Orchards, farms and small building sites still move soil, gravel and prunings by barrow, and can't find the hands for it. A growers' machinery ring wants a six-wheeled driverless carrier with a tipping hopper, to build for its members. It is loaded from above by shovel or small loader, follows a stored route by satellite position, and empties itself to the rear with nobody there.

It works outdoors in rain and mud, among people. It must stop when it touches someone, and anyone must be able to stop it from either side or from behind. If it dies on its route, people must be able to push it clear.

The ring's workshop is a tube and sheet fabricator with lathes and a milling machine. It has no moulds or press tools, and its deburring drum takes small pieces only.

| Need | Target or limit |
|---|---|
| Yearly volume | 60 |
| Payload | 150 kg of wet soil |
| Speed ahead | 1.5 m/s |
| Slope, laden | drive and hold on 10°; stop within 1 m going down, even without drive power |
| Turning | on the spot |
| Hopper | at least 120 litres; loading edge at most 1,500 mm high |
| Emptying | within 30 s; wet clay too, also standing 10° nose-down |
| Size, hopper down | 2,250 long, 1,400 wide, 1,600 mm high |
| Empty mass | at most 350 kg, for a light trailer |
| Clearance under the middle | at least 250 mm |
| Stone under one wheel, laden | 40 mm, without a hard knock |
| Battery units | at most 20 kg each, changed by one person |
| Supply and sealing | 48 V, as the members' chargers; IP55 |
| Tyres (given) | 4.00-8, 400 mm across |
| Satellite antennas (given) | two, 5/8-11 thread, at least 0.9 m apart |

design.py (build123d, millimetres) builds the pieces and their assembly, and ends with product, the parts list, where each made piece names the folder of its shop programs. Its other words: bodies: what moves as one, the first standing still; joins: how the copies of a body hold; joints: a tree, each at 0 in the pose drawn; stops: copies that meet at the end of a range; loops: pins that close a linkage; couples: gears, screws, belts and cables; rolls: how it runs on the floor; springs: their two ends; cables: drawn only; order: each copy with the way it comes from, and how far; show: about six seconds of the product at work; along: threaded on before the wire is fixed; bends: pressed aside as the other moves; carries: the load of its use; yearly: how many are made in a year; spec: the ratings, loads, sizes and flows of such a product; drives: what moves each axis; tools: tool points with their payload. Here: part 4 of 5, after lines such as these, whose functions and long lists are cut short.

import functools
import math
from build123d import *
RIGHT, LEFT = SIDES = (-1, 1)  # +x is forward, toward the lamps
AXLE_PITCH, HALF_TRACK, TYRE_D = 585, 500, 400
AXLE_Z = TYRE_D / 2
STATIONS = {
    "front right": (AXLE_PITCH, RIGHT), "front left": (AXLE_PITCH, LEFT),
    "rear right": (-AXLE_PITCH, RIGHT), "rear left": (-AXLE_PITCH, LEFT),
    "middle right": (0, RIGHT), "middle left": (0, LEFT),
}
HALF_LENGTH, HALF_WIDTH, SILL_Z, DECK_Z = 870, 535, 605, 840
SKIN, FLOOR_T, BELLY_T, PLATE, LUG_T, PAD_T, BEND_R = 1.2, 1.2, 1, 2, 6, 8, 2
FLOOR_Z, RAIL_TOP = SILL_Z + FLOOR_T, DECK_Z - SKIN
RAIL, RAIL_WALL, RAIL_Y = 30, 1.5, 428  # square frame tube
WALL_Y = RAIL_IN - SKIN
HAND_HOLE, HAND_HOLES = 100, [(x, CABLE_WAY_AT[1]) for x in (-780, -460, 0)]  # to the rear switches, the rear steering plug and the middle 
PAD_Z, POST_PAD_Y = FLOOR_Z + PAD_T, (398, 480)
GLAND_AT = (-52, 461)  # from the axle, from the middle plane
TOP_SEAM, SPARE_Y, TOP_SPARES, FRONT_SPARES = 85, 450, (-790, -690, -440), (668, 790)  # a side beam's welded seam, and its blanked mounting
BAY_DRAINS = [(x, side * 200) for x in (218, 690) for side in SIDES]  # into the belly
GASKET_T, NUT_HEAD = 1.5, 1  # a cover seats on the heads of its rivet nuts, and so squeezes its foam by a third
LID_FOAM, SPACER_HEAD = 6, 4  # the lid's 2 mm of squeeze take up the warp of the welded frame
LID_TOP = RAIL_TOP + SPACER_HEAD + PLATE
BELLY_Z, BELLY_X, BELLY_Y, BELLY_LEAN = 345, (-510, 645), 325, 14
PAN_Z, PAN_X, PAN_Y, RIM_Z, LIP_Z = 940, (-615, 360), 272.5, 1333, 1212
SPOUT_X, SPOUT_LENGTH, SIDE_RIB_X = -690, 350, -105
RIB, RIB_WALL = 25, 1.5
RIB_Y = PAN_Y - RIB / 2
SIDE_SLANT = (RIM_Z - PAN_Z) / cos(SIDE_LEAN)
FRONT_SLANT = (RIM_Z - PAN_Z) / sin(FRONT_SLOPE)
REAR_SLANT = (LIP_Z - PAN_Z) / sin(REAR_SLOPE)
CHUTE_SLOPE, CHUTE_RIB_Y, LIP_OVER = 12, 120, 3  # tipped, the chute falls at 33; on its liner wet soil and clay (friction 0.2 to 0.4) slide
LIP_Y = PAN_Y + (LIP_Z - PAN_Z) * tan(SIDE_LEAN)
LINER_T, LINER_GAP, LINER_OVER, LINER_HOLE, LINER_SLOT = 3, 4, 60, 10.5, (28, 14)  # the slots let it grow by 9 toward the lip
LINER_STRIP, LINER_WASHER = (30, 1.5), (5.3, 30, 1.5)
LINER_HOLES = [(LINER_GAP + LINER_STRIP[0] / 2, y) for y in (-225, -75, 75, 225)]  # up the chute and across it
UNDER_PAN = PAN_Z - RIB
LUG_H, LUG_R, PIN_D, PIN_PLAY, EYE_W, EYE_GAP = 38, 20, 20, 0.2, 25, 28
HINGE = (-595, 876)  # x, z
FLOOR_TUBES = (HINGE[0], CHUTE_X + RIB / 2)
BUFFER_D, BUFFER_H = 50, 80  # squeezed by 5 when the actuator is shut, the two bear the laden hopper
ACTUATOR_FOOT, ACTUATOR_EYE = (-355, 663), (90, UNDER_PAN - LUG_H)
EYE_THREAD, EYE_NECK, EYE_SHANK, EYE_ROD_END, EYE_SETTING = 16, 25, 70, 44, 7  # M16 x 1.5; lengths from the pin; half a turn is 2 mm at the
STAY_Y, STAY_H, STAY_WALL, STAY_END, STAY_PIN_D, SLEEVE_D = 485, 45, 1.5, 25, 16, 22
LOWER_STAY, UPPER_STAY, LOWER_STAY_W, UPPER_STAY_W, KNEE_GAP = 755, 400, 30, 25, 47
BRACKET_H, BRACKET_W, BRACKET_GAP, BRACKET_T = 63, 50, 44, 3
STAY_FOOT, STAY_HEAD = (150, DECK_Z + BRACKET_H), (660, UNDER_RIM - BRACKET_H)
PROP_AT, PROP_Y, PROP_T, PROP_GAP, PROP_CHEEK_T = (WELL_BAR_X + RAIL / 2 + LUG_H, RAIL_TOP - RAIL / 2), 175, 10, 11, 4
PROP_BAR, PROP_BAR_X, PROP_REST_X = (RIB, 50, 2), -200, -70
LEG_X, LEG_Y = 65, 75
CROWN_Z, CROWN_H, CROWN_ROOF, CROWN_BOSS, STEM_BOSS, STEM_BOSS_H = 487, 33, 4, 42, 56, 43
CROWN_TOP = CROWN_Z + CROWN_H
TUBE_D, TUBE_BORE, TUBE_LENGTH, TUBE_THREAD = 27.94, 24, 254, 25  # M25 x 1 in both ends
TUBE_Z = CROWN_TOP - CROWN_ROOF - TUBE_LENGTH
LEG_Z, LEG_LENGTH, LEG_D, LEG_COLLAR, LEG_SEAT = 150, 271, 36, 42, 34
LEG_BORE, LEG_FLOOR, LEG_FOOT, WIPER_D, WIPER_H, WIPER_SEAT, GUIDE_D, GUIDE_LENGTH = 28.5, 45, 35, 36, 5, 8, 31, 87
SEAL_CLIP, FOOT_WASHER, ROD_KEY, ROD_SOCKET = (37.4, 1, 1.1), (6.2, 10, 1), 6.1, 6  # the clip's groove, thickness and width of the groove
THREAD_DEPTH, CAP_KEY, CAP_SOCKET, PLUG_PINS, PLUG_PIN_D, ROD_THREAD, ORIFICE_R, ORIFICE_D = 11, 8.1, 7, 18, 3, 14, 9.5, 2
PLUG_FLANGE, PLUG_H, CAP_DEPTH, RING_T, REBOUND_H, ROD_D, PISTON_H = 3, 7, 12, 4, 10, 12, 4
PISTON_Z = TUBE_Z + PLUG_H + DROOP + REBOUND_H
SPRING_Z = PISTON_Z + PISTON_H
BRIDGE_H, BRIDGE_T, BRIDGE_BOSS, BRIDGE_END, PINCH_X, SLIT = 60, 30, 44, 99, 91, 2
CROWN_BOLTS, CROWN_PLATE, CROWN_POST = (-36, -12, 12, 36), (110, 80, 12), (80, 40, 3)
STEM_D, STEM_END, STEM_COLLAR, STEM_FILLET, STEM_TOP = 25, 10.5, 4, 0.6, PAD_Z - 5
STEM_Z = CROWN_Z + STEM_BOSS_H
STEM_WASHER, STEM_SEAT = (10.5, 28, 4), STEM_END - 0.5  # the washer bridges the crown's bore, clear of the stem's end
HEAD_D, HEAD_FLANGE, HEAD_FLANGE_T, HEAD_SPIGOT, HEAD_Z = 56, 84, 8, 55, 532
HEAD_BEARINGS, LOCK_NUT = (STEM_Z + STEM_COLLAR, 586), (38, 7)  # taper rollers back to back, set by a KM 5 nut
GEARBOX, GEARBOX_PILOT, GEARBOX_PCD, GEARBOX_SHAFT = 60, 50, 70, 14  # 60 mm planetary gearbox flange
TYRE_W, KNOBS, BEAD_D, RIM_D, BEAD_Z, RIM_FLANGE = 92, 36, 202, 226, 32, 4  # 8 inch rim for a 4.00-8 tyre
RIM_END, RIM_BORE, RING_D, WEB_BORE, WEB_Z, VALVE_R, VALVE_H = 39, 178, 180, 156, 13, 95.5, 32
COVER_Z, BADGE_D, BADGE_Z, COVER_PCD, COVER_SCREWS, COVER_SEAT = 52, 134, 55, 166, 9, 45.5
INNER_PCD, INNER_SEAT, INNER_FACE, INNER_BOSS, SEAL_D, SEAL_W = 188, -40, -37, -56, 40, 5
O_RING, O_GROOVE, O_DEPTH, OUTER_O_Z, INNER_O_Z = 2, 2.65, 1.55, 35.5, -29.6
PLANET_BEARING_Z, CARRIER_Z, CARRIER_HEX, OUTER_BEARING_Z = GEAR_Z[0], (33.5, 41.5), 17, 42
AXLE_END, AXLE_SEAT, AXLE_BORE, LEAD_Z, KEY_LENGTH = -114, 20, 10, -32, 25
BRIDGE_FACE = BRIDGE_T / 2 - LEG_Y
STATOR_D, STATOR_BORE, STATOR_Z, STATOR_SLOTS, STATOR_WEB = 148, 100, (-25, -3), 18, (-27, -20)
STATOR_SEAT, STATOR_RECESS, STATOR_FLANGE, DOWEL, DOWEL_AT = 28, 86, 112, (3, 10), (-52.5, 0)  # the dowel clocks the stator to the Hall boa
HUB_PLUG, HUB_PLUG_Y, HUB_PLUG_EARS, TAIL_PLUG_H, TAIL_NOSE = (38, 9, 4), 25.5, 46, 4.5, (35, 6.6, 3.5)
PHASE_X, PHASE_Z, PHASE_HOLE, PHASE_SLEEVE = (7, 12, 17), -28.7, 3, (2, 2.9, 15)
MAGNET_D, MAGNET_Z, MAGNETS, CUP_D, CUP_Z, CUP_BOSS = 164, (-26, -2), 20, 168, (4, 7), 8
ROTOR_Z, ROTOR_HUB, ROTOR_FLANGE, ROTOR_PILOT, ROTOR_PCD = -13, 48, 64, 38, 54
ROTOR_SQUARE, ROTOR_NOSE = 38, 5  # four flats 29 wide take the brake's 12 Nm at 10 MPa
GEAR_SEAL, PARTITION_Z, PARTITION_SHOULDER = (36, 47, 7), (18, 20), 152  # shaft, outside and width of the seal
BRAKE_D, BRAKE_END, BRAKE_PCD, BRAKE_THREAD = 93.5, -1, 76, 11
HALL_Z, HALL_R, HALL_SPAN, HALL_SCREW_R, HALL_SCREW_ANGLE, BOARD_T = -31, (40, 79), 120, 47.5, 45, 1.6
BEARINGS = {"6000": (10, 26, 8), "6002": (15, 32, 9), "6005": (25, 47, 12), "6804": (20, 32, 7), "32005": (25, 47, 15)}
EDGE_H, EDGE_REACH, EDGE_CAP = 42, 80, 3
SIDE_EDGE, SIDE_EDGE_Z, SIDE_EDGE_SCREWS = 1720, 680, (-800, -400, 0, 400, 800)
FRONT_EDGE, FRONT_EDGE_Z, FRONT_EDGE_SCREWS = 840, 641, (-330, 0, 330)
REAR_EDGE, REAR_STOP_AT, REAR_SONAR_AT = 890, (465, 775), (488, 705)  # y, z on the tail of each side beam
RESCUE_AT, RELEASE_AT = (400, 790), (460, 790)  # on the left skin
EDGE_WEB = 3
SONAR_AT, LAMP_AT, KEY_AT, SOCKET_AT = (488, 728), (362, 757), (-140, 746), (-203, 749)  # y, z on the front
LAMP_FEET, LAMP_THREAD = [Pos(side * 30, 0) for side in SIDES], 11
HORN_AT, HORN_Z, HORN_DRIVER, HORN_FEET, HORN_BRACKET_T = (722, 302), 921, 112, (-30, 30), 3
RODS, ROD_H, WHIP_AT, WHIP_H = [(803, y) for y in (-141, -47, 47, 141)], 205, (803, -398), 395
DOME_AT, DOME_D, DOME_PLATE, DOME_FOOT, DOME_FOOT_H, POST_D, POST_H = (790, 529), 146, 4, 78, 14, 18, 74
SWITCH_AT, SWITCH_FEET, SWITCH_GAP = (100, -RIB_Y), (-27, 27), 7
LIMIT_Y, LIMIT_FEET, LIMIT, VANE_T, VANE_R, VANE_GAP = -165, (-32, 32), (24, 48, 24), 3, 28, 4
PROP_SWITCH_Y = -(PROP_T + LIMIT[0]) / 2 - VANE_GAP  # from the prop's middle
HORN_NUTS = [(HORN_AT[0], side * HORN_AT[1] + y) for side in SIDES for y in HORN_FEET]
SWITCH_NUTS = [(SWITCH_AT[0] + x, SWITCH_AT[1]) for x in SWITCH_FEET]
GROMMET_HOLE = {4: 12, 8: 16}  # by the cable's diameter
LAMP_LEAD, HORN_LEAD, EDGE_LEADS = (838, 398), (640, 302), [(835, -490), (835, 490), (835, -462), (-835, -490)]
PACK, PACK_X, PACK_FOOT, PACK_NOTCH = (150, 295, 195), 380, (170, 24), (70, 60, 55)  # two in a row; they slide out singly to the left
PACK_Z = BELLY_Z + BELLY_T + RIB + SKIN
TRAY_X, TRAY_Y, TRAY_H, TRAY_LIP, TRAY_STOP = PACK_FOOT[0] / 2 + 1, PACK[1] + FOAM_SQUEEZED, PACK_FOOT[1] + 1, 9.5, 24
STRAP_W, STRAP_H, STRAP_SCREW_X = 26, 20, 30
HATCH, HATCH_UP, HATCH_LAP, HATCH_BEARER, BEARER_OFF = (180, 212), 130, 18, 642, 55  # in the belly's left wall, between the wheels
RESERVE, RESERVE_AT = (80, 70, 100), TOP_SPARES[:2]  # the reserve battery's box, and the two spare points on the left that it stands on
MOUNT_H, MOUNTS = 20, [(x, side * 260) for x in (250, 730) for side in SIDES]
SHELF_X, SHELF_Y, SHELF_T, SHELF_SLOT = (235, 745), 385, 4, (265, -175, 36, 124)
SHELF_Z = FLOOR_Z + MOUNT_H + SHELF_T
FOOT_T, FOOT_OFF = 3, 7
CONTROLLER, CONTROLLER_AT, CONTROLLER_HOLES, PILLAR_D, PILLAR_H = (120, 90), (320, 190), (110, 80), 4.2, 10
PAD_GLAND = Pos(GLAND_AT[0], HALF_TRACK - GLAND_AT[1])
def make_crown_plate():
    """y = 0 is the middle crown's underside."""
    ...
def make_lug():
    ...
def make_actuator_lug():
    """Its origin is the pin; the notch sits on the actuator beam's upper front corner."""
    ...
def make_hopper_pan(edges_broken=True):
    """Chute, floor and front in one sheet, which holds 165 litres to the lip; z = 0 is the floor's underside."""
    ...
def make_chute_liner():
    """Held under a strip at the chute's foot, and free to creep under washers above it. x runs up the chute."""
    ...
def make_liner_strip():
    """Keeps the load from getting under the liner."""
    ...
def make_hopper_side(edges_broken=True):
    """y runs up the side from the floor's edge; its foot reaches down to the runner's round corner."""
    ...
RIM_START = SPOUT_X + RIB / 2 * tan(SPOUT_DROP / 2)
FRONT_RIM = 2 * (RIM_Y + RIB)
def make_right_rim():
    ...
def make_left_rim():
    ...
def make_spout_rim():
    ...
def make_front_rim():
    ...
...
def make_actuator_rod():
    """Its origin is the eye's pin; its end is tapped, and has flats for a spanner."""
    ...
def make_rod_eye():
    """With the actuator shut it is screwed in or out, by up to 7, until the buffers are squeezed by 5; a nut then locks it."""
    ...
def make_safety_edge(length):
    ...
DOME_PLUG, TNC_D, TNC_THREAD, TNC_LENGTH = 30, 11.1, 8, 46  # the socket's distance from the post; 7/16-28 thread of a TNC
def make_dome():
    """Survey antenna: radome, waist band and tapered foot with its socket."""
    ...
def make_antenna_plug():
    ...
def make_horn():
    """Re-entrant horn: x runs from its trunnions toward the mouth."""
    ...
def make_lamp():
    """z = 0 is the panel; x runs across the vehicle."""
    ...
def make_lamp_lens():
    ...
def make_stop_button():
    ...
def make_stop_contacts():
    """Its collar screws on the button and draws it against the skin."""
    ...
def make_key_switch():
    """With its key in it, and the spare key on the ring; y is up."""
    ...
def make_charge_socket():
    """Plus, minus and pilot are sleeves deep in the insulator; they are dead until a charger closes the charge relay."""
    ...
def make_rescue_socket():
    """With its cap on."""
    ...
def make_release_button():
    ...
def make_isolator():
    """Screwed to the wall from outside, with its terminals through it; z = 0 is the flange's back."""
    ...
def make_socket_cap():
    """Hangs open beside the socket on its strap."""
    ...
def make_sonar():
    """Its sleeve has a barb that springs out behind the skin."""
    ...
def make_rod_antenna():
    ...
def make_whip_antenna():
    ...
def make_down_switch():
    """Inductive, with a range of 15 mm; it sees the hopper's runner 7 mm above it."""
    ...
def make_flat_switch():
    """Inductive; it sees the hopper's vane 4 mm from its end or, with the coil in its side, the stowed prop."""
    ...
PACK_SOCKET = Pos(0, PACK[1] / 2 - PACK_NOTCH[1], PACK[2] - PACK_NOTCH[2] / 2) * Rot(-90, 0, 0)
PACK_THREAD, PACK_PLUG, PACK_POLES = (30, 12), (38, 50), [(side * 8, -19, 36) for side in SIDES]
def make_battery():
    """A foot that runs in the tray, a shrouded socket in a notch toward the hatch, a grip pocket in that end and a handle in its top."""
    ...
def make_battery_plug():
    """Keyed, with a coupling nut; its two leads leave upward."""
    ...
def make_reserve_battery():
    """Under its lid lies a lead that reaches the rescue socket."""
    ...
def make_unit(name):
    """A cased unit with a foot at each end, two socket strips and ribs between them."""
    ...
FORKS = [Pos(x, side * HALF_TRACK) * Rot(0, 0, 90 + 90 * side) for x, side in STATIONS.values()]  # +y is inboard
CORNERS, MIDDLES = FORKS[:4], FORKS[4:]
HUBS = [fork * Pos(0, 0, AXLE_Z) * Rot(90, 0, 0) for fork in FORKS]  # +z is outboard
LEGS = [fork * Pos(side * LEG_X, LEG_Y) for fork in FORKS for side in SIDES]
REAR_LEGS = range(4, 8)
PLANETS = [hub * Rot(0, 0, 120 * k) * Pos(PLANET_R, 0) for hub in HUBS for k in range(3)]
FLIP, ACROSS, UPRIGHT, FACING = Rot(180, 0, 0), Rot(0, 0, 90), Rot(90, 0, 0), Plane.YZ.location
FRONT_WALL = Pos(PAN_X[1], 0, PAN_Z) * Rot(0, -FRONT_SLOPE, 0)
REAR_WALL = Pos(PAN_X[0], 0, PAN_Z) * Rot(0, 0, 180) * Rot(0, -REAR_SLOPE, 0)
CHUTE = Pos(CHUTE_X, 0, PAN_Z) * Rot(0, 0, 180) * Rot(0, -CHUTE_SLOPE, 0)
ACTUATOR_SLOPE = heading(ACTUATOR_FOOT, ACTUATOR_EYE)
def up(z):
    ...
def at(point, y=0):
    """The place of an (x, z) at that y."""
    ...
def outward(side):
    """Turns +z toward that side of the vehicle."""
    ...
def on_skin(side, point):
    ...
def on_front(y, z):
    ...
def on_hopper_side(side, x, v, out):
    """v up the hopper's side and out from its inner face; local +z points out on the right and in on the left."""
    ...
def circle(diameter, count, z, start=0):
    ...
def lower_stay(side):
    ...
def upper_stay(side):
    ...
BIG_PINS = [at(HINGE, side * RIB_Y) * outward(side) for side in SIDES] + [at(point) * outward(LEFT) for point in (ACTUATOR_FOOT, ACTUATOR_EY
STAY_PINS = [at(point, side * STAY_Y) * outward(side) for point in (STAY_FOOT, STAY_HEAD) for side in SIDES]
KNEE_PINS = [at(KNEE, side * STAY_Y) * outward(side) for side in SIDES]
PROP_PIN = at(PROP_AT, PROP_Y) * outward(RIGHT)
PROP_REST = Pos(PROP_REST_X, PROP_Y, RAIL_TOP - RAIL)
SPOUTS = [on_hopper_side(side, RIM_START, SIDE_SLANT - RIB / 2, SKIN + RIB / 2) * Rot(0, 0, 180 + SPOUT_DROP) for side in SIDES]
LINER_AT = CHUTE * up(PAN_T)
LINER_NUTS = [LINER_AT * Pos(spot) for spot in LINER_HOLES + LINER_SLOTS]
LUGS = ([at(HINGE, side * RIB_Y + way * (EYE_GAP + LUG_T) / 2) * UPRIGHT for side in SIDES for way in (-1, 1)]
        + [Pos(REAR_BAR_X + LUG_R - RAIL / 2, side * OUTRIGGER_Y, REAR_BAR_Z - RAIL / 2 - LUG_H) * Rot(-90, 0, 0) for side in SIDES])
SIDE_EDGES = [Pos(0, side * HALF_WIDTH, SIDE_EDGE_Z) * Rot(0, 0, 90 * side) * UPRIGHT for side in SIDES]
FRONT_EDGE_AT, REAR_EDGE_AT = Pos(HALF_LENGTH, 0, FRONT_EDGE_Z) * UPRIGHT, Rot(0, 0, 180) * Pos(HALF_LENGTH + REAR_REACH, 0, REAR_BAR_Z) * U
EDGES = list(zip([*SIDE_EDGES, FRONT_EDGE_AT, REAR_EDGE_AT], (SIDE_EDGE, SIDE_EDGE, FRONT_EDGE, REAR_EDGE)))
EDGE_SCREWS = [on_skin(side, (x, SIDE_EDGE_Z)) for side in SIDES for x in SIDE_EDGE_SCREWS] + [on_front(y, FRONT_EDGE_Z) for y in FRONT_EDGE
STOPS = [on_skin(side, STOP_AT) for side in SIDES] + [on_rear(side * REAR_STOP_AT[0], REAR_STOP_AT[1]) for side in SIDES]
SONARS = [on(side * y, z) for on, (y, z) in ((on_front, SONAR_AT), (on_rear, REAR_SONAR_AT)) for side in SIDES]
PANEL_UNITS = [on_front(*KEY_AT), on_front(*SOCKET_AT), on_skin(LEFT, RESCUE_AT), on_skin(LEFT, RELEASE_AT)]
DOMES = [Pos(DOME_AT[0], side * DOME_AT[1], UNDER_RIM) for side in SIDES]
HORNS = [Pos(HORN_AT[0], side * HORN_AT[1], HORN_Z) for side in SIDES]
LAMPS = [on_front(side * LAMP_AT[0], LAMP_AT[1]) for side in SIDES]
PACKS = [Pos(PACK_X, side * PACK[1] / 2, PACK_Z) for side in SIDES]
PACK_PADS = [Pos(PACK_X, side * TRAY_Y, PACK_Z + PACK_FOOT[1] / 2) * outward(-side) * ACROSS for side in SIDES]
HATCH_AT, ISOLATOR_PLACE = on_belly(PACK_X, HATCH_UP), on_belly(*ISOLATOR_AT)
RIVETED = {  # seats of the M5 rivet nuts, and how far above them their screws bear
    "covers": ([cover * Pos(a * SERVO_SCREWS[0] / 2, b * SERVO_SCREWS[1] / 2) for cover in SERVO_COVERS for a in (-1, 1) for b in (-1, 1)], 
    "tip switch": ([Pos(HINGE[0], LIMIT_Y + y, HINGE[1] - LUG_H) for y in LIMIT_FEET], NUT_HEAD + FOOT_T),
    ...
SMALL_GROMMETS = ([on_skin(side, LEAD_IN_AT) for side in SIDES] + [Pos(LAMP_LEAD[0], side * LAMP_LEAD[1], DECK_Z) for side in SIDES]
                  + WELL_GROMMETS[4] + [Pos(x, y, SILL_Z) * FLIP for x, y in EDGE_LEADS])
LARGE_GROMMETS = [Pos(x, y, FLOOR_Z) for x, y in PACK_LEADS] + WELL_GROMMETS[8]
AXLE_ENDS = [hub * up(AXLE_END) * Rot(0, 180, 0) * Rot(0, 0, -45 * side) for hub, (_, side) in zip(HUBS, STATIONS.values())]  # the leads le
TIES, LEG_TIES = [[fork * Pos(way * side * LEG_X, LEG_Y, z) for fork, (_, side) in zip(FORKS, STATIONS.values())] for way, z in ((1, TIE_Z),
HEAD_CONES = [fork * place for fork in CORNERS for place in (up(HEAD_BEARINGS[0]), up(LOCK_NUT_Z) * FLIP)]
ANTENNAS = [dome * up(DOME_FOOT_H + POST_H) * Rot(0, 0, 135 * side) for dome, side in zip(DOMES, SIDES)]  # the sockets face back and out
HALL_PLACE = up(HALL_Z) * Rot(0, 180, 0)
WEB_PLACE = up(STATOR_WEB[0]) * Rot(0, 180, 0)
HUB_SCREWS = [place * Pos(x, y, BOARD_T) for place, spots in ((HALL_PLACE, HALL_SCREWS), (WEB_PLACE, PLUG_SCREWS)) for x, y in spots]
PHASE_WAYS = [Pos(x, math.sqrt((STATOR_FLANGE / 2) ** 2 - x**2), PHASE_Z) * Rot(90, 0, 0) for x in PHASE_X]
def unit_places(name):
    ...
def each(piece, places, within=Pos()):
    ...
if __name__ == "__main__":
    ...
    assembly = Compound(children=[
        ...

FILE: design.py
        *each(make_crown_plate(), MIDDLES, Pos(0, LEG_Y + CROWN_BOSS / 2 + CROWN_PLATE[2], CROWN_Z) * UPRIGHT),  # Crown plate
        *each(make_lug(), LUGS, up(-LUG_T / 2)),  # Lug
        *each(make_actuator_lug(), [at(ACTUATOR_FOOT, way * (EYE_GAP + LUG_T) / 2) * UPRIGHT for way in (-1, 1)], up(-LUG_T / 2)),  # Actuator lug
        *each(make_prop_cheek(), [at(PROP_AT, PROP_Y + way * (PROP_GAP + PROP_CHEEK_T) / 2) * UPRIGHT for way in (-1, 1)], up(-PROP_CHEEK_T / 2)),  # Prop cheek
        PROP_REST * up(-BRACKET_T) * make_prop_rest(),  # Prop rest-1
        PROP_REST * Pos(0, PROP_SWITCH_Y, NUT_HEAD) * ACROSS * make_flat_switch(),  # Prop switch-1
        at(PROP_AT, PROP_Y + PROP_T / 2) * UPRIGHT * make_prop(),  # Prop-1
        PROP_PIN * up(PROP_GRIP / 2) * make_prop_pin(),  # Prop pin-1

        up(PAN_Z) * make_hopper_pan(),  # Hopper pan-1
        LINER_AT * make_chute_liner(),  # Chute liner-1
        LINER_AT * up(LINER_T) * make_liner_strip(),  # Liner strip-1
        *each(make_rivet_nut(5, LINER_T), LINER_NUTS),  # Liner nut
        *each(make_washer(*LINER_WASHER), LINER_NUTS[len(LINER_HOLES):], up(LINER_T)),  # Liner washer
        *each(make_button_screw(5, 12), LINER_NUTS, up(LINER_T + LINER_STRIP[1])),  # Liner screw
        *each(make_hopper_side(), [on_hopper_side(side, 0, 0, SKIN / 2) for side in SIDES], up(-SKIN / 2)),  # Hopper side
        on_hopper_side(RIGHT, RIM_START, SIDE_SLANT - RIB / 2, SKIN + RIB / 2) * make_right_rim(),  # Right rim-1
        on_hopper_side(LEFT, RIM_START, SIDE_SLANT - RIB / 2, SKIN + RIB / 2) * make_left_rim(),  # Left rim-1
        *each(make_spout_rim(), SPOUTS),  # Spout rim
        *each(make_tube_cap(RIB, RIB_WALL), SPOUTS, Pos(SPOUT_LENGTH, 0) * FACING),  # Spout cap
        *each(make_side_rib(), [on_hopper_side(side, SIDE_RIB_X, -7, SKIN + RIB / 2) * ACROSS * Rot(90 + 90 * side, 0, 0) for side in SIDES]),  # Side rib
        FRONT_WALL * Pos(FRONT_SLANT - RIB / 2, -FRONT_RIM / 2, -RIB / 2) * ACROSS * make_front_rim(),  # Front rim-1
        REAR_WALL * Pos(REAR_SLANT + LIP_OVER - RIB / 2, -LIP_Y, -RIB / 2) * ACROSS * make_lip_tube(),  # Lip tube-1
        *each(make_front_rib(), [FRONT_WALL * Pos(-FRONT_KNEE, side * RIB_Y, -RIB / 2) for side in SIDES]),  # Front rib
        *each(make_rear_rib(), [REAR_WALL * Pos(-REAR_KNEE, -side * RIB_Y, -RIB / 2) for side in SIDES]),  # Rear rib
        *each(make_chute_rib(), [CHUTE * Pos(-CHUTE_KNEE, -side * CHUTE_RIB_Y, -RIB / 2) for side in SIDES]),  # Chute rib
        *each(make_runner(), [Pos(PAN_X[0] - REAR_KNEE, side * RIB_Y, PAN_Z - RIB / 2) for side in SIDES]),  # Runner
        *each(make_floor_tube(), [Pos(x, RIB / 2 - RIB_Y, PAN_Z - RIB / 2) for x in FLOOR_TUBES], ACROSS),  # Floor tube
        Pos(PROP_BAR_X, RIB / 2 - RIB_Y, UNDER_PAN + PROP_BAR[1] / 2) * ACROSS * make_prop_bar(),  # Prop bar-1
        Pos(ACTUATOR_EYE[0], RIB / 2 - RIB_Y, PAN_Z - RIB / 2) * ACROSS * make_push_bar(),  # Push bar-1
        *each(make_push_lug(), [at(ACTUATOR_EYE, way * (EYE_GAP + LUG_T) / 2) * Rot(-90, 0, 0) for way in (-1, 1)], up(-LUG_T / 2)),  # Push lug
        *each(make_hinge_eye(), [Pos(HINGE[0], side * RIB_Y, UNDER_PAN) for side in SIDES], ACROSS * Rot(0, 90, 0)),  # Hinge eye
        at(HINGE, LIMIT_Y + LIMIT[1] / 2 + VANE_GAP + VANE_T) * UPRIGHT * make_switch_vane(),  # Switch vane-1
        *each(make_hinge_bush(), BIG_PINS[:2]),  # Hinge bush
        *each(make_hinge_pin(), BIG_PINS, up(HINGE_GRIP / 2)),  # Hinge pin
        *each(make_circlip(PIN_D), [p * up(-HINGE_GRIP / 2) for p in BIG_PINS] + [PROP_PIN * up(-PROP_GRIP / 2)], up(-END_PLAY) * FLIP),  # Circlip 20
        at(ACTUATOR_FOOT) * Rot(0, -ACTUATOR_SLOPE, 0) * make_actuator(),  # Actuator-1
        at(ACTUATOR_EYE) * Rot(0, -ACTUATOR_SLOPE, 0) * make_actuator_rod(),  # Actuator rod-1
        at(ACTUATOR_EYE) * Rot(0, -ACTUATOR_SLOPE, 0) * make_rod_eye(),  # Rod eye-1
        at(ACTUATOR_EYE) * Rot(0, -ACTUATOR_SLOPE, 0) * Pos(-EYE_ROD_END, 0) * FACING * ACROSS * make_nut(EYE_THREAD),  # Eye nut-1

        *each(make_stay_bracket(), [at(STAY_FOOT, side * STAY_Y) for side in SIDES] + [at(STAY_HEAD, side * STAY_Y) * FLIP for side in SIDES]),  # Stay bracket
        *each(make_lower_stay(), map(lower_stay, SIDES), Pos(-STAY_END, 0)),  # Lower stay
        *each(make_upper_stay(), map(upper_stay, SIDES), Pos(-STAY_END, 0)),  # Upper stay
        *each(make_stay_tie(), map(upper_stay, SIDES), Pos(UPPER_STAY / 2, 0) * FACING),  # Stay tie
        *each(make_knee_cheek(), [lower_stay(side) * Pos(LOWER_STAY, 0) * outward(way) for side in SIDES for way in SIDES], up(LOWER_STAY_W / 2)),  # Knee cheek
        *each(make_stay_sleeve(), STAY_PINS),  # Stay sleeve
        *each(make_knee_sleeve(), KNEE_PINS),  # Knee sleeve
        *each(make_stay_pin(), STAY_PINS, up(STAY_GRIP / 2)),  # Stay pin
        *each(make_knee_pin(), KNEE_PINS, up(KNEE_GRIP / 2)),  # Knee pin
        *each(make_circlip(STAY_PIN_D), [p * up(-STAY_GRIP / 2) for p in STAY_PINS] + [p * up(-KNEE_GRIP / 2) for p in KNEE_PINS], up(-END_PLAY) * FLIP),  # Circlip 16

        *each(make_gearmotor(), [Pos(x, side * HALF_TRACK, PAD_Z) * Rot(0, 0, 180 * (x > 0)) for x, side in STATIONS.values() if x]),  # Steering gearmotor
        *each(make_gearmotor_shaft(), CORNERS, up(PAD_Z)),  # Steering shaft
        *each(make_head_tube(), CORNERS, up(SILL_Z)),  # Head tube
        *each(make_cap_screw(6, 25), [fork * spot * FLIP for fork in CORNERS for spot in circle(GEARBOX_PCD, 4, SILL_Z - HEAD_FLANGE_T, 45)]),  # Head screw
        *each(make_taper_ring(False), HEAD_CONES),  # Head bearing inner
        *each(make_taper_ring(True), HEAD_CONES),  # Head bearing outer
        *each(make_stem(), CORNERS, up(STEM_Z)),  # Stem
        *each(make_lock_nut(), CORNERS, up(LOCK_NUT_Z)),  # Lock nut
        *each(make_key(8, 7, STEM_KEY), CORNERS, Pos(0, STEM_D / 2 - 4, STEM_Z + STEM_KEY_Z) * outward(LEFT)),  # Stem key
        *each(make_washer(*STEM_WASHER), CORNERS, up(CROWN_Z + STEM_SEAT - STEM_WASHER[2])),  # Stem washer
        *each(make_button_screw(10, 20), CORNERS, up(CROWN_Z + STEM_SEAT - STEM_WASHER[2]) * FLIP),  # Stem screw
        *each(make_steering_crown(), CORNERS, up(CROWN_Z)),  # Steering crown
        *each(make_middle_crown(), MIDDLES, Pos(0, LEG_Y, CROWN_Z)),  # Middle crown
        *each(make_cap_screw(6, 50), [fork * Pos(x, LEG_Y - CROWN_BOSS / 2, CROWN_Z + CROWN_H / 2) for fork in MIDDLES for x in CROWN_BOLTS], UPRIGHT),  # Crown screw
        *each(make_set_screw(6, 8), LEGS[2 * len(CORNERS):], up(CROWN_Z + CROWN_H / 2) * UPRIGHT * up(TUBE_D / 2 + 8)),  # Tube screw
        *each(make_fork_tube(), LEGS, up(TUBE_Z)),  # Fork tube
        *each(make_o_ring(TRAVEL_RING), [LEGS[n] for n in REAR_LEGS], up(TRAVEL_RING_Z)),  # Travel ring
        *each(make_fork_cap(), LEGS, up(CROWN_TOP)),  # Fork cap
        *each(make_tube_plug(), LEGS, up(TUBE_Z)),  # Tube plug
        *each(make_rebound_buffer(), LEGS, up(PISTON_Z - REBOUND_H)),  # Rebound buffer
        *each(make_stop_ring(), LEGS, up(LEG_Z + LEG_FLOOR)),  # Stop ring
        *each(make_fork_spring(), LEGS, up(SPRING_Z)),  # Fork spring
        *each(make_damper_rod(), LEGS, up(LEG_Z + LEG_FLOOR)),  # Damper rod
        *each(make_fork_leg(), LEGS, up(LEG_Z)),  # Fork leg
        *each(make_guide_bush(), LEGS, up(LEG_Z + GUIDE_Z)),  # Guide bush
        *each(make_fork_seal(), LEGS, up(LEG_Z + LEG_LENGTH - WIPER_SEAT)),  # Fork seal
        *each(make_seal_clip(), LEGS, up(LEG_Z + LEG_LENGTH - WIPER_SEAT + WIPER_H)),  # Seal clip
        *each(make_washer(*FOOT_WASHER), LEGS, up(LEG_Z + LEG_FOOT) * FLIP),  # Foot washer
        *each(make_cap_screw(6, 20), LEGS, up(LEG_Z + LEG_FOOT - FOOT_WASHER[2]) * FLIP),  # Foot screw
        *each(make_axle_bridge(), FORKS, Pos(0, LEG_Y, AXLE_Z)),  # Axle bridge
        *each(make_axle_sleeve(), HUBS, up(BRIDGE_FACE) * ACROSS),  # Axle sleeve
        *each(make_cap_screw(8, 30), [fork * Pos(side * PINCH_X, LEG_Y + BRIDGE_T / 2, AXLE_Z) for fork in FORKS for side in SIDES], outward(LEFT)),  # Pinch screw
        *each(make_gland(), [Pos(x + GLAND_AT[0], side * GLAND_AT[1], SILL_Z if x else SILL_Z - PAD_T) for x, side in STATIONS.values()], FLIP),  # Gland
        *each(make_cable_tie(LEG_COLLAR), TIES),  # Cable tie
        *each(make_cable_tie(LEG_D), LEG_TIES),  # Leg tie

        *each(make_axle(), HUBS),  # Axle
        *each(make_key(6, 6, KEY_LENGTH), HUBS, Pos(0, AXLE_SEAT / 2 - 3.5, -LEG_Y) * outward(LEFT)),  # Axle key
        *each(make_washer(17, 30, 3), HUBS, up(BRIDGE_FACE - BRIDGE_T) * FLIP),  # Axle washer
        *each(make_axle_nut(), HUBS, up(BRIDGE_FACE - BRIDGE_T - 3) * FLIP),  # Axle nut
        *each(make_axle_socket(), AXLE_ENDS),  # Axle socket
        *each(make_wheel_plug(), AXLE_ENDS),  # Wheel plug
        *each(make_stator_carrier(), HUBS),  # Stator carrier
        *each(make_dowel(*DOWEL), HUBS, Pos(*DOWEL_AT, HALL_Z)),  # Stator dowel
        *each(make_washer(*PHASE_SLEEVE), [hub * way for hub in HUBS for way in PHASE_WAYS]),  # Phase sleeve
        *each(make_stator(), HUBS),  # Stator
        *each(make_winding(), HUBS),  # Winding
        *each(make_hall_board(), HUBS, HALL_PLACE),  # Hall board
        *each(make_hub_connector(), HUBS, WEB_PLACE * Pos(0, HUB_PLUG_Y)),  # Hub connector
        *each(make_tail_plug(), HUBS, WEB_PLACE * Pos(0, HUB_PLUG_Y)),  # Tail plug
        *each(make_button_screw(3, 6), [hub * spot for hub in HUBS for spot in HUB_SCREWS] + [Pos(x, y, SHELF_Z - SHELF_T + PILLAR_H + BOARD_T) for x, y in PILLARS]),  # Board screw
        *each(make_brake(), HUBS),  # Brake
        *each(make_brake_disc(), HUBS),  # Brake disc
        *each(make_button_screw(4, 16), [hub * spot * FLIP for hub in HUBS for spot in circle(BRAKE_PCD, 3, STATOR_WEB[0], 30)]),  # Brake screw
        *each(make_rotor_hub(), HUBS),  # Rotor hub
        *each(make_sun(), HUBS),  # Sun
        *each(make_bearing_ring("6804", False), [hub * up(ROTOR_Z + k * BEARINGS["6804"][2]) for hub in HUBS for k in (0, 1)]),  # Rotor bearing inner
        *each(make_bearing_ring("6804", True), [hub * up(ROTOR_Z + k * BEARINGS["6804"][2]) for hub in HUBS for k in (0, 1)]),  # Rotor bearing outer
        *each(make_rotor_cup(), HUBS),  # Rotor cup

        *each(make_magnet_ring(), HUBS),  # Magnet ring
        *each(make_button_screw(4, 8), [hub * spot for hub in HUBS for spot in circle(ROTOR_PCD, 3, CUP_BOSS)]),  # Rotor screw
        *each(make_planet_carrier(), HUBS),  # Planet carrier
        *each(make_planet_pin(), PLANETS),  # Planet pin
        *each(make_bearing_ring("6000", False), PLANETS, up(PLANET_BEARING_Z)),  # Planet bearing inner
        *each(make_bearing_ring("6000", True), PLANETS, up(PLANET_BEARING_Z)),  # Planet bearing outer
        *each(make_planet(), PLANETS),  # Planet
        *each(make_ring_gear(), HUBS),  # Ring gear
        *each(make_rim(), HUBS),  # Rim
        *each(make_hub_partition(), HUBS),  # Hub partition
        *each(make_lip_seal(*GEAR_SEAL), HUBS, up(GEAR_SEAL_Z)),  # Grease seal
        *each(make_tyre(), HUBS),  # Tyre
        *each(make_valve(), HUBS, Pos(0, VALVE_R, RIM_END)),  # Valve
        *each(make_inner_cover(), HUBS),  # Inner cover
        *each(make_bearing_ring("6005", False), HUBS, up(INNER_FACE - BEARINGS["6005"][2])),  # Hub bearing inner
        *each(make_bearing_ring("6005", True), HUBS, up(INNER_FACE - BEARINGS["6005"][2])),  # Hub bearing outer
        *each(make_lip_seal(25, SEAL_D, SEAL_W), HUBS, up(INNER_BOSS)),  # Hub seal
        *each(make_o_ring(RIM_BORE - 2 * O_DEPTH), HUBS, up(INNER_O_Z)),  # Inner O-ring
        *each(make_cap_screw(4, 16), [hub * spot * FLIP for hub in HUBS for spot in circle(INNER_PCD, 3, INNER_SEAT, 30)]),  # Shield screw
        *each(make_rim_flange(), HUBS),  # Rim flange
        *each(make_button_screw(5, 20), [hub * spot * FLIP for hub in HUBS for spot in circle(INNER_PCD, 6, INNER_SEAT - RIM_FLANGE)]),  # Rim screw
        *each(make_outer_cover(), HUBS),  # Outer cover
        *each(make_bearing_ring("6002", False), HUBS, up(OUTER_BEARING_Z + END_PLAY)),  # End bearing inner
        *each(make_bearing_ring("6002", True), HUBS, up(OUTER_BEARING_Z + END_PLAY)),  # End bearing outer
        *each(make_o_ring(RING_D - 2 * O_DEPTH), HUBS, up(OUTER_O_Z)),  # Outer O-ring
        *each(make_cap_screw(5, 30), [hub * spot for hub in HUBS for spot in circle(COVER_PCD, COVER_SCREWS, COVER_SEAT)]),  # Cover screw

        *each(make_side_edge_rail(), SIDE_EDGES),  # Side edge rail
        FRONT_EDGE_AT * make_front_edge_rail(),  # Front edge rail-1
        REAR_EDGE_AT * make_rear_edge_rail(),  # Rear edge rail-1
        *each(make_safety_edge(SIDE_EDGE), SIDE_EDGES),  # Side edge
        FRONT_EDGE_AT * make_safety_edge(FRONT_EDGE),  # Front edge-1
        REAR_EDGE_AT * make_safety_edge(REAR_EDGE),  # Rear edge-1
        *each(make_edge_cap(), [edge * up(z) for edge, length in EDGES for z in (-length / 2, length / 2 - EDGE_CAP)]),  # Edge cap
        *each(make_button_screw(5, 8), [spot * up(EDGE_WEB) for spot in EDGE_SCREWS] + [Pos(x, y, LID_TOP + HORN_BRACKET_T) for x, y in HORN_NUTS]
              + [Pos(x, y, DECK_Z + FOOT_T) for x, y in SWITCH_NUTS]),  # Fitting screw
        *each(make_clinch_nut(5), [spot * up(-SKIN) for spot in EDGE_SCREWS] + [Pos(x, y, LID_TOP - PLATE) for x, y in HORN_NUTS]
              + [Pos(x, y, RAIL_TOP) for x, y in SWITCH_NUTS], FLIP),  # Clinch nut M5
        *each(make_dome_plate(), [dome * Rot(0, 0, 90 - 90 * side) for dome, side in zip(DOMES, SIDES)], up(-DOME_PLATE)),  # Dome plate
        *each(make_dome_foot(), DOMES),  # Dome foot
        *each(make_dome_post(), DOMES, up(DOME_FOOT_H)),  # Dome post
        *each(make_button_screw(8, 30), DOMES, up(-DOME_PLATE) * FLIP),  # Dome screw
        *each(make_dome(), ANTENNAS),  # Satellite antenna
        *each(make_antenna_plug(), ANTENNAS, Pos(DOME_PLUG, 0)),  # Antenna plug
        *each(make_horn_bracket(), HORNS),  # Horn bracket
        *each(make_horn(), HORNS),  # Horn
        *each(make_button_screw(6, 12), [horn * outward(side) * up(HORN_DRIVER / 2 + 4 + HORN_BRACKET_T) for horn in HORNS for side in SIDES]),  # Horn screw
        *each(make_lamp(), LAMPS),  # Lamp
        *each(make_lamp_lens(), LAMPS),  # Lamp lens
        *each(make_button_screw(6, 10), [lamp * foot for lamp in LAMPS for foot in LAMP_FEET], up(-SKIN) * FLIP),  # Lamp screw
        *each(make_rod_antenna(), [Pos(x, y, DECK_Z) for x, y in RODS]),  # Rod antenna
        *each(make_nut(10), [Pos(x, y, RAIL_TOP) for x, y in RODS], FLIP),  # Antenna nut
        Pos(*WHIP_AT, DECK_Z) * make_whip_antenna(),  # Whip antenna-1
        Pos(*WHIP_AT, RAIL_TOP) * FLIP * make_nut(6),  # Whip nut-1
        *each(make_stop_button(), STOPS),  # Stop button
        *each(make_stop_contacts(), STOPS, up(-SKIN) * FLIP),  # Stop contacts
        on_front(*KEY_AT) * make_key_switch(),  # Key switch-1
        on_front(*SOCKET_AT) * make_charge_socket(),  # Charge socket-1
        on_front(*SOCKET_AT) * make_socket_cap(),  # Socket cap-1
        on_skin(LEFT, RESCUE_AT) * make_rescue_socket(),  # Rescue socket-1
        on_skin(LEFT, RELEASE_AT) * make_release_button(),  # Release button-1
        ISOLATOR_PLACE * up(NUT_HEAD) * make_isolator(),  # Isolator-1
        *each(make_nut(20), [place * up(-SKIN) * FLIP for place in PANEL_UNITS]),  # Panel nut
        *each(make_sonar(), SONARS),  # Sonar
        Pos(*SWITCH_AT, DECK_Z) * make_down_switch(),  # Down switch-1
        Pos(HINGE[0], LIMIT_Y, HINGE[1] - LUG_H + NUT_HEAD) * make_flat_switch(),  # Tip switch-1
        Pos(sum(RESERVE_AT) / 2, LEFT * SPARE_Y, DECK_Z + NUT_HEAD) * make_reserve_battery(),  # Reserve battery-1
        *each(make_grommet(GROMMET_HOLE[4], 4), SMALL_GROMMETS),  # Small grommet
        *each(make_grommet(GROMMET_HOLE[4], 4, PLATE), [Pos(HORN_LEAD[0], side * HORN_LEAD[1], LID_TOP) for side in SIDES]),  # Lid grommet
        *each(make_grommet(GROMMET_HOLE[8], 8), LARGE_GROMMETS),  # Large grommet
        *each(make_grommet(GROMMET_HOLE[4], 0), [Pos(x, y, FLOOR_Z) for x, y in BAY_DRAINS]),  # Drain valve
        *each(make_grommet(HAND_HOLE, 0), [at(spot, side * WALL_Y) * outward(-side) for spot in HAND_HOLES for side in SIDES]),  # Blanking plug

        *each(make_hatch_bearer(), [Pos(PACK_X + way * BEARER_OFF, -HATCH_BEARER / 2, BELLY_Z + BELLY_T + RIB / 2) for way in (-1, 1)], ACROSS),  # Hatch bearer
        HATCH_AT * make_hatch_gasket(),  # Hatch gasket-1
        HATCH_AT * up(NUT_HEAD) * make_battery_hatch(),  # Battery hatch-1
        Pos(PACK_X, 0, PACK_Z - SKIN) * make_battery_tray(),  # Battery tray-1
        *each(make_battery(), PACKS),  # Battery
        *each(make_battery_plug(), PACKS, PACK_SOCKET),  # Battery plug
        *each(make_battery_pad(), PACK_PADS),  # Battery pad
        Pos(PACK_X, TRAY_Y + STRAP_W / 2, PACK_Z) * make_battery_strap(),  # Battery strap-1
        *each(make_clinch_nut(6), [Pos(PACK_X + x, y, PACK_Z - SKIN) for x, y in STRAP_SCREWS] + [Pos(x, y, SILL_Z) for x, y in MOUNTS], FLIP),  # Clinch nut M6
        *each(make_button_screw(6, 10), [Pos(PACK_X + x, y, PACK_Z + SKIN) for x, y in STRAP_SCREWS] + [Pos(x, y, SHELF_Z) for x, y in MOUNTS]),  # Bay screw
        *each(make_rubber_mount(25, MOUNT_H, 6, 8, 8), [Pos(x, y, FLOOR_Z) for x, y in MOUNTS]),  # Rubber mount
        up(SHELF_Z - SHELF_T) * make_electronics_plate(),  # Electronics plate-1
        *each(make_unit("Servo drive"), unit_places("Servo drive")),  # Servo drive
        *each(make_unit("Main fuse"), unit_places("Main fuse")),  # Main fuse
        *each(make_unit("Contactor"), unit_places("Contactor")),  # Contactor
        *each(make_unit("Fuse block"), unit_places("Fuse block")),  # Fuse block
        *each(make_unit("Actuator drive"), unit_places("Actuator drive")),  # Actuator drive
        *each(make_unit("Converter"), unit_places("Converter")),  # Converter
        *each(make_unit("Safety relay"), unit_places("Safety relay")),  # Safety relay
        *each(make_unit("Charge relay"), unit_places("Charge relay")),  # Charge relay
        *each(make_unit("Rescue relay"), unit_places("Rescue relay")),  # Rescue relay
        *each(make_unit("Brake relay"), unit_places("Brake relay")),  # Brake relay
        *each(make_unit("Brake chopper"), unit_places("Brake chopper")),  # Brake chopper
        *each(make_unit("Sonar unit"), unit_places("Sonar unit")),  # Sonar unit
        *each(make_unit("Computer"), unit_places("Computer")),  # Computer
        *each(make_unit("Receiver"), unit_places("Receiver")),  # Receiver
        *each(make_unit("Router"), unit_places("Router")),  # Router
        *each(make_unit("Amplifier"), unit_places("Amplifier")),  # Amplifier
        *each(make_button_screw(4, 8), [Pos(x, y, SHELF_Z + FOOT_T) for x, y in UNIT_SCREWS]),  # Unit screw
        *each(make_washer(3, PILLAR_D, PILLAR_H), [Pos(x, y, SHELF_Z - SHELF_T) for x, y in PILLARS]),  # Pillar
        Pos(*CONTROLLER_AT, SHELF_Z - SHELF_T + PILLAR_H) * make_controller_board(),  # Controller board-1
    ])


# ================================================================ The product
ORANGE, BLACK, SATIN = "#e08a28 paint", "#2a2826 paint", "#2f2d2b paint"
STEEL, SHEET, ALLOY, ALU, ALU_SHEET = "mild steel S235", "steel DC01", "alloy steel 42CrMo4", "aluminium 6061-T6", "aluminium 5052-H32"
GALVANISED = "galvanised steel DX51D"  # Z275, for all that faces the inside of the battery tub, where powder doesn't reach


def made(material, finish, *names, **more):
    return {name: {"folder": name.lower().replace(" ", "_"), "material": material, "finish": finish, **more} for name in names}


def unit(name, finish, grams, *threads, **more):
    return {"bought": name, "finish": finish, "grams": grams, **({"threads": list(threads)} if threads else {}), **more}


def thread(male, d, pitch, start, end):
    """start, end: points, or heights on the z axis."""
    start, end = [list(p) if isinstance(p, tuple) else [0, 0, p] for p in (start, end)]
    return {"male": male, "d": d, "pitch": pitch, "from": start, "to": end}


def tapped(d, pitch, spots, depth):
    return [thread(False, d, pitch, tuple(spot.position), tuple((spot * up(depth)).position)) for spot in spots]


# Screws have a black zinc-flake coat and go in with sealing threadlocker; head flanges and outside fittings are bedded in sealant, which isn't drawn
STANDARD = {
    "Lid screw": "ISO7380 M5x12", "Head screw": "ISO4762 M6x25", "Stem screw": "ISO7380 M10x20", "Crown screw": "ISO4762 M6x50", "Tube screw": "ISO4026 M6x8",
    "Foot screw": "ISO4762 M6x20", "Pinch screw": "ISO4762 M8x30", "Axle washer": "ISO7089 M16", "Axle nut": "ISO10511 M16x1.5", "Board screw": "ISO7380 M3x6",
    "Brake screw": "ISO7380 M4x16", "Rotor screw": "ISO7380 M4x8", "Rim screw": "ISO7380 M5x20", "Shield screw": "ISO4762 M4x16", "Cover screw": "ISO4762 M5x30",
    "Fitting screw": "ISO7380 M5x8", "Dome screw": "ISO7380 M8x30", "Horn screw": "ISO7380 M6x12", "Bay screw": "ISO7380 M6x10", "Unit screw": "ISO7380 M4x8",
    "Lamp screw": "ISO7380 M6x10", "Antenna nut": "ISO4035 M10x1", "Whip nut": "ISO4035 M6", "Panel nut": "ISO4035 M20x1", "Clinch nut M5": "CLINCH M5", "Clinch nut M6": "CLINCH M6",
    "Liner screw": "ISO7380 M5x12", "Eye nut": "ISO4035 M16x1.5", "Stator dowel": "ISO2338 3x10", "Pillar": f"STANDOFF M3x{PILLAR_H}", "Inner O-ring": "ORING 175x2", "Outer O-ring": "ORING 177x2",
    "Travel ring": f"ORING {TRAVEL_RING}x2",
    **{f"{name} bearing {ring}": f"BEARING {size}" for name, size in (("Hub", 6005), ("End", 6002), ("Rotor", 6804), ("Planet", 6000)) for ring in ("inner", "outer")},
}
HEAD_BEARING = "sealed taper roller bearing 32005, 25 x 47 x 15, 33 kN static"
STATOR = "wound stator 148 x 22, 18 slots, 48 V 400 W, 9.4 Nm, 19 Nm peak"
BRAKE = f"spring-applied brake 93.5 x 19 for a {ROTOR_SQUARE} square hub, 12 Nm, 24 V 19 W"
GEARMOTOR = "servo motor 48 V 200 W with absolute encoder and sealed 50:1 planetary gearbox, 60 mm flange, IP65"
ACTUATOR = "linear actuator 48 V 150 W, 6 kN, stroke 250, self-locking lead screw, threaded eye, limit switches and position pot, IP66"
LAMP_UNIT, SOCKET_UNIT = "LED work lamp 12 V 18 W, IP67", "touch-proof charging socket 60 V 20 A with pilot contact and cap, IP67"

PIECES = {
    **made(STEEL, ORANGE, "Lower rail", "Upper rail", "Cross tube", "Front bar", "Buffer bar", "Well bar", "Rear bar", "Well bearer", "Hinge beam", "Actuator beam", "Bulkhead",
           "Lug", "Actuator lug", "Right rim", "Left rim", "Spout rim", "Side rib", "Front rim", "Lip tube", "Front rib", "Rear rib", "Chute rib", "Runner", "Floor tube", "Push bar",
           "Hinge eye", "Switch vane", "Stay bracket", "Dome plate", "Outrigger", "Prop bar", "Prop cheek", "Prop rest"),
    **made(GALVANISED, ORANGE, "Floor", "Belly", "Belly end"),
    **made(GALVANISED, "zinc steel", "Vent baffle", "Hatch bearer", "Battery tray", "Liner strip"),
    **made("HDPE", "#e08a28 plastic", "Chute liner"),
    **made(STEEL, ORANGE, "Steering pad", "Post pad", threads=tapped(16, 1.5, [PAD_GLAND], PAD_T)),
    **made(SHEET, ORANGE, "Beam wall", "Bay wall", "Rear panel", "Right skin", "Left skin", "Front panel", "Beam top", "Middle top", "Rear top", "Servo cover", "Deck",
           "Belly gusset", "Battery hatch", "Hopper pan", "Hopper side"),
    **made(ALU_SHEET, ORANGE, "Bay lid"),
    **made("foam", "black rubber", "Bay gasket", "Servo gasket", "Hatch gasket", "Battery pad"),
    **made(STEEL, BLACK, "Crown post", "Crown plate", "Lower stay", "Upper stay", "Knee cheek", "Prop"),
    **made("phosphor bronze", "bronze", "Hinge bush", "Stay sleeve", "Knee sleeve"),
    **made("steel C45", "zinc steel", "Hinge pin", "Stay pin", "Knee pin", "Prop pin", "Axle sleeve"),
    **made(ALU, SATIN, "Head tube", "Steering crown", "Middle crown", "Fork leg", "Axle bridge", "Dome foot"),
    **made(ALU, SATIN, "Fork cap", threads=[thread(True, TUBE_THREAD, 1, -2, -CAP_DEPTH)]),
    **made(ALU, "aluminium", "Tube plug", threads=[thread(True, TUBE_THREAD, 1, 2, PLUG_H)]),
    **made(ALLOY, "chrome", "Fork tube", threads=[thread(False, TUBE_THREAD, 1, 0, THREAD_DEPTH), thread(False, TUBE_THREAD, 1, TUBE_LENGTH - THREAD_DEPTH, TUBE_LENGTH)]),
    **made("free-cutting steel 11SMnPb30", "blackened steel", "Damper rod"),
    **made("spring steel", "blackened steel", "Fork spring"),
    **made("rubber NBR", "black rubber", "Stop ring"),
    **made("acetal (POM)", "#ece6d2 plastic", "Guide bush"),
    **made(ALLOY, "zinc steel", "Stem", threads=[thread(True, STEM_D, 1.5, LOCK_NUT_Z - STEM_Z - 0.5, STEM_TOP - STEM_Z)]),
    **made(ALLOY, "zinc steel", "Axle"),
    **made(ALLOY, "blackened steel", "Rotor hub", "Sun", "Planet"),
    **made("steel C45", "blackened steel", "Ring gear", "Planet carrier", "Planet pin"),
    **made(ALU, "aluminium", "Stator carrier", "Rotor cup", "Hub partition"),
    **made(ALU, "aluminium", "Dome post", threads=[thread(True, DOME_THREAD, DOME_PITCH, POST_H + 4.15, POST_H + DOME_STUD)]),
    **made(ALU, "#55524d paint", "Rim", "Rim flange", "Inner cover"),
    **made(ALU, "#8b8985 paint", "Outer cover"),
    **made("FR4", "green plastic", "Hall board", "Controller board"),
    **made("aluminium 6063-T6", "aluminium", "Side edge rail", "Front edge rail", "Rear edge rail"),
    **made("rubber EPDM", "#45413e rubber", "Edge cap"),
    **made(STEEL, "#6f6b68 paint", "Horn bracket"),
    **made(SHEET, "zinc steel", "Battery strap"),
    **made(ALU_SHEET, "aluminium", "Electronics plate"),
    **made(STEEL, ORANGE, "Push lug"),
    **made("rubber NBR", "black rubber", "Rebound buffer"),
    **{name: {"bought": size} for name, size in STANDARD.items()},
    **{f"Circlip {d}": unit(f"stainless circlip DIN 471 {d}", "stainless steel", grams, material="stainless spring steel 301", flexible=True) for d, grams in zip(CIRCLIP, (1.2, 1.8))},
    "Rivet nut M5": unit("closed-end rivet nut M5 with sealing head", "zinc steel", 3, thread(False, 5, 0.8, NUT_HEAD, -RIVET_NUT[5][4])),
    "Spacer nut": unit(f"closed-end spacer rivet nut M5 with a sealing head {SPACER_HEAD} high", "zinc steel", 4, thread(False, 5, 0.8, SPACER_HEAD, -RIVET_NUT[5][4])),
    "Liner nut": unit(f"closed-end spacer rivet nut M5 with a sealing head {LINER_T} high", "zinc steel", 4, thread(False, 5, 0.8, LINER_T, -RIVET_NUT[5][4])),
    "Liner washer": unit("mudguard washer 5.3 x 30 x 1.5", "zinc steel", 8),
    "Bar cap": unit(f"ribbed insert for square tube {RAIL} x {RAIL_WALL}", "black plastic", 4, material="TPE"),
    "Spout cap": unit(f"ribbed insert for square tube {RIB} x {RIB_WALL}", "#e08a28 plastic", 3, material="TPE"),
    "Rivet nut M10": unit("rivet nut M10", "zinc steel", 9, thread(False, 10, 1.5, RIVET_NUT[10][2], -RIVET_NUT[10][4])),
    "Stem key": unit(f"parallel key DIN 6885 A 8 x 7 x {STEM_KEY}", "steel", 10),
    "Axle key": unit(f"parallel key DIN 6885 A 6 x 6 x {KEY_LENGTH}", "steel", 5),
    "Stem washer": unit("hardened clamping washer DIN 6340 10.5 x 28 x 4", "zinc steel", 16),
    "Head bearing inner": unit(HEAD_BEARING, "steel", 80),
    "Head bearing outer": unit(HEAD_BEARING, "steel", 35),
    "Lock nut": unit("bearing lock nut KM 5, M25 x 1.5", "steel", 28, thread(False, STEM_D, 1.5, 0, LOCK_NUT[1])),
    "Foot washer": unit("copper sealing washer DIN 7603 A 6 x 10 x 1", "copper", 0.4, material="copper"),
    "Seal clip": unit("stainless snap ring for a 36 bore", "stainless steel", 1.7, material="stainless spring steel 301", flexible=True),
    "Hub seal": unit("shaft seal 25 x 40 x 5", "black rubber", 6, material="rubber NBR"),
    "Grease seal": unit("shaft seal 36 x 47 x 7", "black rubber", 9, material="rubber NBR"),
    "Fork seal": unit("double-lip oil and dust seal 28 x 36 x 5", "black rubber", 4, material="rubber NBR"),
    "Small grommet": unit("sealing grommet for a 12 hole in 1.2 sheet and a 4 cable", "black rubber", 1, material="rubber EPDM"),
    "Lid grommet": unit("sealing grommet for a 12 hole in 2 sheet and a 4 cable", "black rubber", 1, material="rubber EPDM"),
    "Large grommet": unit("sealing grommet for a 16 hole in 1.2 sheet and an 8 cable", "black rubber", 2, material="rubber EPDM"),
    "Drain valve": unit("self-closing drain valve for a 12 hole in 1.2 sheet", "black rubber", 1, material="rubber EPDM"),
    "Blanking plug": unit(f"sealing plug for a {HAND_HOLE} hole in 1.2 sheet", "black rubber", 26, material="rubber EPDM"),
    "Edge guard": unit("edge guard strip for 2 sheet", "black rubber", 6, material="rubber EPDM"),
    "Cable tie": unit("cable tie 200 x 4.8", "black plastic", 1, material="PA6", flexible=True),
    "Stay tie": unit("cable tie 180 x 4.8", "black plastic", 1, material="PA6", flexible=True),
    "Leg tie": unit("cable tie 160 x 4.8", "black plastic", 1, material="PA6", flexible=True),
    "Axle socket": unit("keyed hub motor socket 48 V 20 A, three power and eight signal pins, IP67", "black plastic", 6, thread(True, 12, 1, *SOCKET_THREAD)),
    "Wheel plug": unit("keyed angled hub motor plug 48 V 20 A, three power and eight signal pins, IP67", "black plastic", 14, thread(False, 12, 1, *SOCKET_THREAD)),
    "Hub connector": unit("keyed connector block 48 V 20 A, three power and eight signal ways", "white plastic", 5),
    "Tail plug": unit("keyed latching plug 48 V 20 A, three power and eight signal crimp contacts", "white plastic", 3, material="PA6"),
    "Phase sleeve": unit("silicone-glass insulating sleeving, bore 2", "white plastic", 0.1, material="silicone"),
    "Gland": unit("cable gland M16 x 1.5 with long thread, IP68", "black plastic", 9, thread(True, 16, 1.5, 0, -GLAND_THREAD), material="PA6"),
    "Buffer": unit(f"rubber buffer {BUFFER_D} x {BUFFER_H} with M10 stud, 70 Shore A", "black rubber", 230, thread(True, 10, 1.5, 0, -BUFFER_STUD), material="rubber NR"),
    "Rubber mount": unit("vibration mount 25 x 20, M6 stud and socket", "black rubber", 25, thread(True, 6, 1, 0, -8), thread(False, 6, 1, MOUNT_H, MOUNT_H - 8)),
    "Tyre": unit("tubeless block-tread tyre 4.00-8", "#5e554b rubber", 1600, material="rubber NR"),
    "Valve": unit("tyre valve M5 with sealing washer and cap", "brass", 6, thread(True, 5, 0.8, 0, -6)),
    "Stator": unit(STATOR, "dark grey paint", 750),
    "Winding": unit(STATOR, "copper", 600),
    "Magnet ring": unit(f"magnet ring {MAGNET_D} x 24, 20 poles of N35SH on a steel back, rotor of the 48 V 400 W motor", "steel", 615),
    "Brake": unit(BRAKE, "blackened steel", 590, *tapped(4, 0.7, circle(BRAKE_PCD, 3, STATOR_WEB[1], 30), BRAKE_THREAD)),
    "Brake disc": unit(BRAKE, "#7a6448 plastic", 40),
    "Steering gearmotor": unit(GEARMOTOR, "#202020 paint", 1900, *tapped(6, 1, circle(GEARBOX_PCD, 4, 0, 45), 12)),
    "Steering shaft": unit(GEARMOTOR, "steel", 90),
    "Actuator": unit(ACTUATOR, "#34322f paint", 4300),
    "Actuator rod": unit(ACTUATOR, "stainless steel", 700, thread(False, EYE_THREAD, 1.5, (-EYE_ROD_END, 0, 0), (-EYE_SHANK - EYE_SETTING - 2, 0, 0))),
    "Rod eye": unit(ACTUATOR, "stainless steel", 300, thread(True, EYE_THREAD, 1.5, (-EYE_NECK, 0, 0), (-EYE_SHANK, 0, 0))),
    "Side edge": unit(f"contact safety edge 42 x 80 x {SIDE_EDGE}, 8k2", "#57524f rubber", 1700, material="rubber EPDM"),
    "Front edge": unit(f"contact safety edge 42 x 80 x {FRONT_EDGE}, 8k2", "#57524f rubber", 840, material="rubber EPDM"),
    "Rear edge": unit(f"contact safety edge 42 x 80 x {REAR_EDGE}, 8k2", "#57524f rubber", 940, material="rubber EPDM"),
    "Satellite antenna": unit("GNSS survey antenna 5 V, 5/8-11, TNC", "white plastic", 380, thread(False, DOME_THREAD, DOME_PITCH, 0, DOME_STUD + 2),
                              thread(True, TNC_D, 0.907, (DOME_PLUG, 0, 0), (DOME_PLUG, 0, -TNC_THREAD))),
    "Antenna plug": unit("TNC plug with boot", "black plastic", 12, thread(False, TNC_D, 0.907, 0, -TNC_THREAD)),
    "Horn": unit("horn loudspeaker 8 ohm 30 W, IP66", "#8a8683 plastic", 950, *tapped(6, 1, [outward(side) * up(HORN_DRIVER / 2 + 4) for side in SIDES], -12)),
    "Lamp": unit(LAMP_UNIT, "#262422 paint", 280, *tapped(6, 1, LAMP_FEET, LAMP_THREAD)),
    "Lamp lens": unit(LAMP_UNIT, "#e9e6df plastic", 20),
    "Rod antenna": unit("rod antenna 4G and Wi-Fi, M10 bulkhead", "#e6dcd2 plastic", 40, thread(True, 10, 1, 0, -12)),
    "Whip antenna": unit("whip antenna 430 MHz, M6 bulkhead", "black plastic", 30, thread(True, 6, 1, 0, -10)),
    "Stop button": unit("emergency stop mushroom button, 22 mm, IP65", "#d8453f plastic", 40, thread(True, 22, 1, 0, -14)),
    "Stop contacts": unit("stop contact block, two break contacts 24 V 3 A", "yellow plastic", 35, thread(False, 22, 1, 0, 14)),
    "Key switch": unit("key switch 60 V 5 A with two keys, IP65", "chrome", 70, thread(True, 20, 1, 0, -20)),
    "Charge socket": unit(SOCKET_UNIT, "black plastic", 40, thread(True, 20, 1, 0, -16)),
    "Socket cap": unit(SOCKET_UNIT, "#3f8f66 plastic", 5),
    "Rescue socket": unit("touch-proof four-pole socket 24 V 10 A with cap, IP67", "black plastic", 35, thread(True, 20, 1, 0, -16)),
    "Release button": unit("shrouded push button, two contacts 24 V 10 A, IP67", "black plastic", 25, thread(True, 20, 1, 0, -16)),
    "Isolator": unit("flanged battery isolator with key and sealed terminals, two poles of 60 V 100 A, IP67", "#b03028 plastic", 170),
    "Sonar": unit("ultrasonic sensor 12 V, 22 mm push-in, IP67", "black plastic", 10, material="PA6"),
    "Down switch": unit("inductive proximity switch 12 V, IP67", "#77736c plastic", 130),
    "Tip switch": unit("flat inductive proximity switch 12 V, IP67", "#34322f plastic", 60),
    "Prop switch": unit("flat fail-safe inductive proximity switch 12 V, IP67", "#34322f plastic", 60),
    "Battery": unit("LiFePO4 battery pack 48 V 30 Ah with protection board, thermistor, 60 A fuse and touch-proof socket, IP67", "#2b4f8f plastic", 16000,
                    thread(True, PACK_THREAD[0], 2, tuple(PACK_SOCKET.position), tuple((PACK_SOCKET * up(PACK_THREAD[1])).position))),
    "Reserve battery": unit("reserve battery LiFePO4 24 V 40 Wh in a lidded box with feet, with a 1.5 m lead and plug for the rescue socket, IP65", "#2b4f8f plastic", 850),
    "Battery plug": unit("keyed two-pole battery plug 60 V 80 A, IP67", "black plastic", 70, thread(False, PACK_THREAD[0], 2, 0, PACK_THREAD[1])),
    "Servo drive": unit("dual servo drive 48 V, 2 x 15 A, 30 A peak, CAN, safe stop 1, safe torque off, safe speed outputs, ready contact and brake terminals", "#202020 paint", 430),
    "Main fuse": unit("fuse holder with 100 A 80 V fuse", "#b03028 plastic", 90),
    "Contactor": unit("contactor 48 V 150 A with precharge and mirror contact, coil 24 V", "black plastic", 400),
    "Fuse block": unit("distribution block 80 V, switched ways fused at 5 x 30 A, 20 A and 10 A, live ways fused at 20 A and 10 A, and a negative bar", "#8c8c8c plastic", 330),
    "Actuator drive": unit("DC motor drive 48 V 10 A, CAN, safe torque off and an input for a second current limit", "#202020 paint", 190),
    "Converter": unit("DC converter 48 V to 24 V 8 A and 12 V 12 A", "aluminium", 520),
    "Safety relay": unit("safety controller 24 V for stop buttons, 8k2 edges, protective fields, speed and direction, with CAN and timed 6 A relay outputs", "yellow plastic", 420),
    "Charge relay": unit("charge relay 60 V 30 A, closed by the charger's pilot, with an interlock contact", "black plastic", 90),
    "Rescue relay": unit("four-pole changeover relay 60 V 10 A, coil 24 V", "black plastic", 80),
    "Brake relay": unit("relay 30 V 20 A with a varistor across its load, coil 12 V", "black plastic", 70),
    "Brake chopper": unit("brake chopper 58 V with its resistor, 100 W, 1 kW for 2 s", "aluminium", 340),
    "Sonar unit": unit("safety-rated ultrasonic evaluation unit 12 V for four sensors, field 2 m", "yellow plastic", 190),
    "Computer": unit("navigation computer with inertial unit 12 V 25 W", "#606468 paint", 800),
    "Receiver": unit("two-antenna GNSS receiver with radio modem 12 V 4 W", "#2b4f8f paint", 220),
    "Router": unit("4G and Wi-Fi router 12 V 6 W", "#606468 paint", 260),
    "Amplifier": unit("audio amplifier 12 V 2 x 20 W", "aluminium", 200),
}


def of(piece, k, count=1):
    """Names of the copies of a piece that belong to the k-th station, leg or side."""
    return [f"{piece}-{k * count + n + 1}" for n in range(count)]


def some(k, count, *pieces):
    return [copy for piece in pieces for copy in of(piece, k, count)]


def every(count, *pieces):
    return some(0, count, *pieces)


def numbered(piece, first, last):
    return every(last, piece)[first - 1:]

def riveted(piece, *groups):
    """Names of the rivet nuts, or of their screws, in these groups of RIVETED."""
    owners = [name for name, (seats, _) in RIVETED.items() for _ in seats]
    return [f"{piece}-{k + 1}" for k, owner in enumerate(owners) if owner in groups]


def join(kind, *pairs):
    """Each pair is two copies, or lists of copies that are joined one to one or all to one."""
    joins = []
    for pair in pairs:
        a, b = [[names] if isinstance(names, str) else names for names in pair]
        joins += [[a[k % len(a)], b[k % len(b)], kind] for k in range(max(len(a), len(b)))]
    return joins
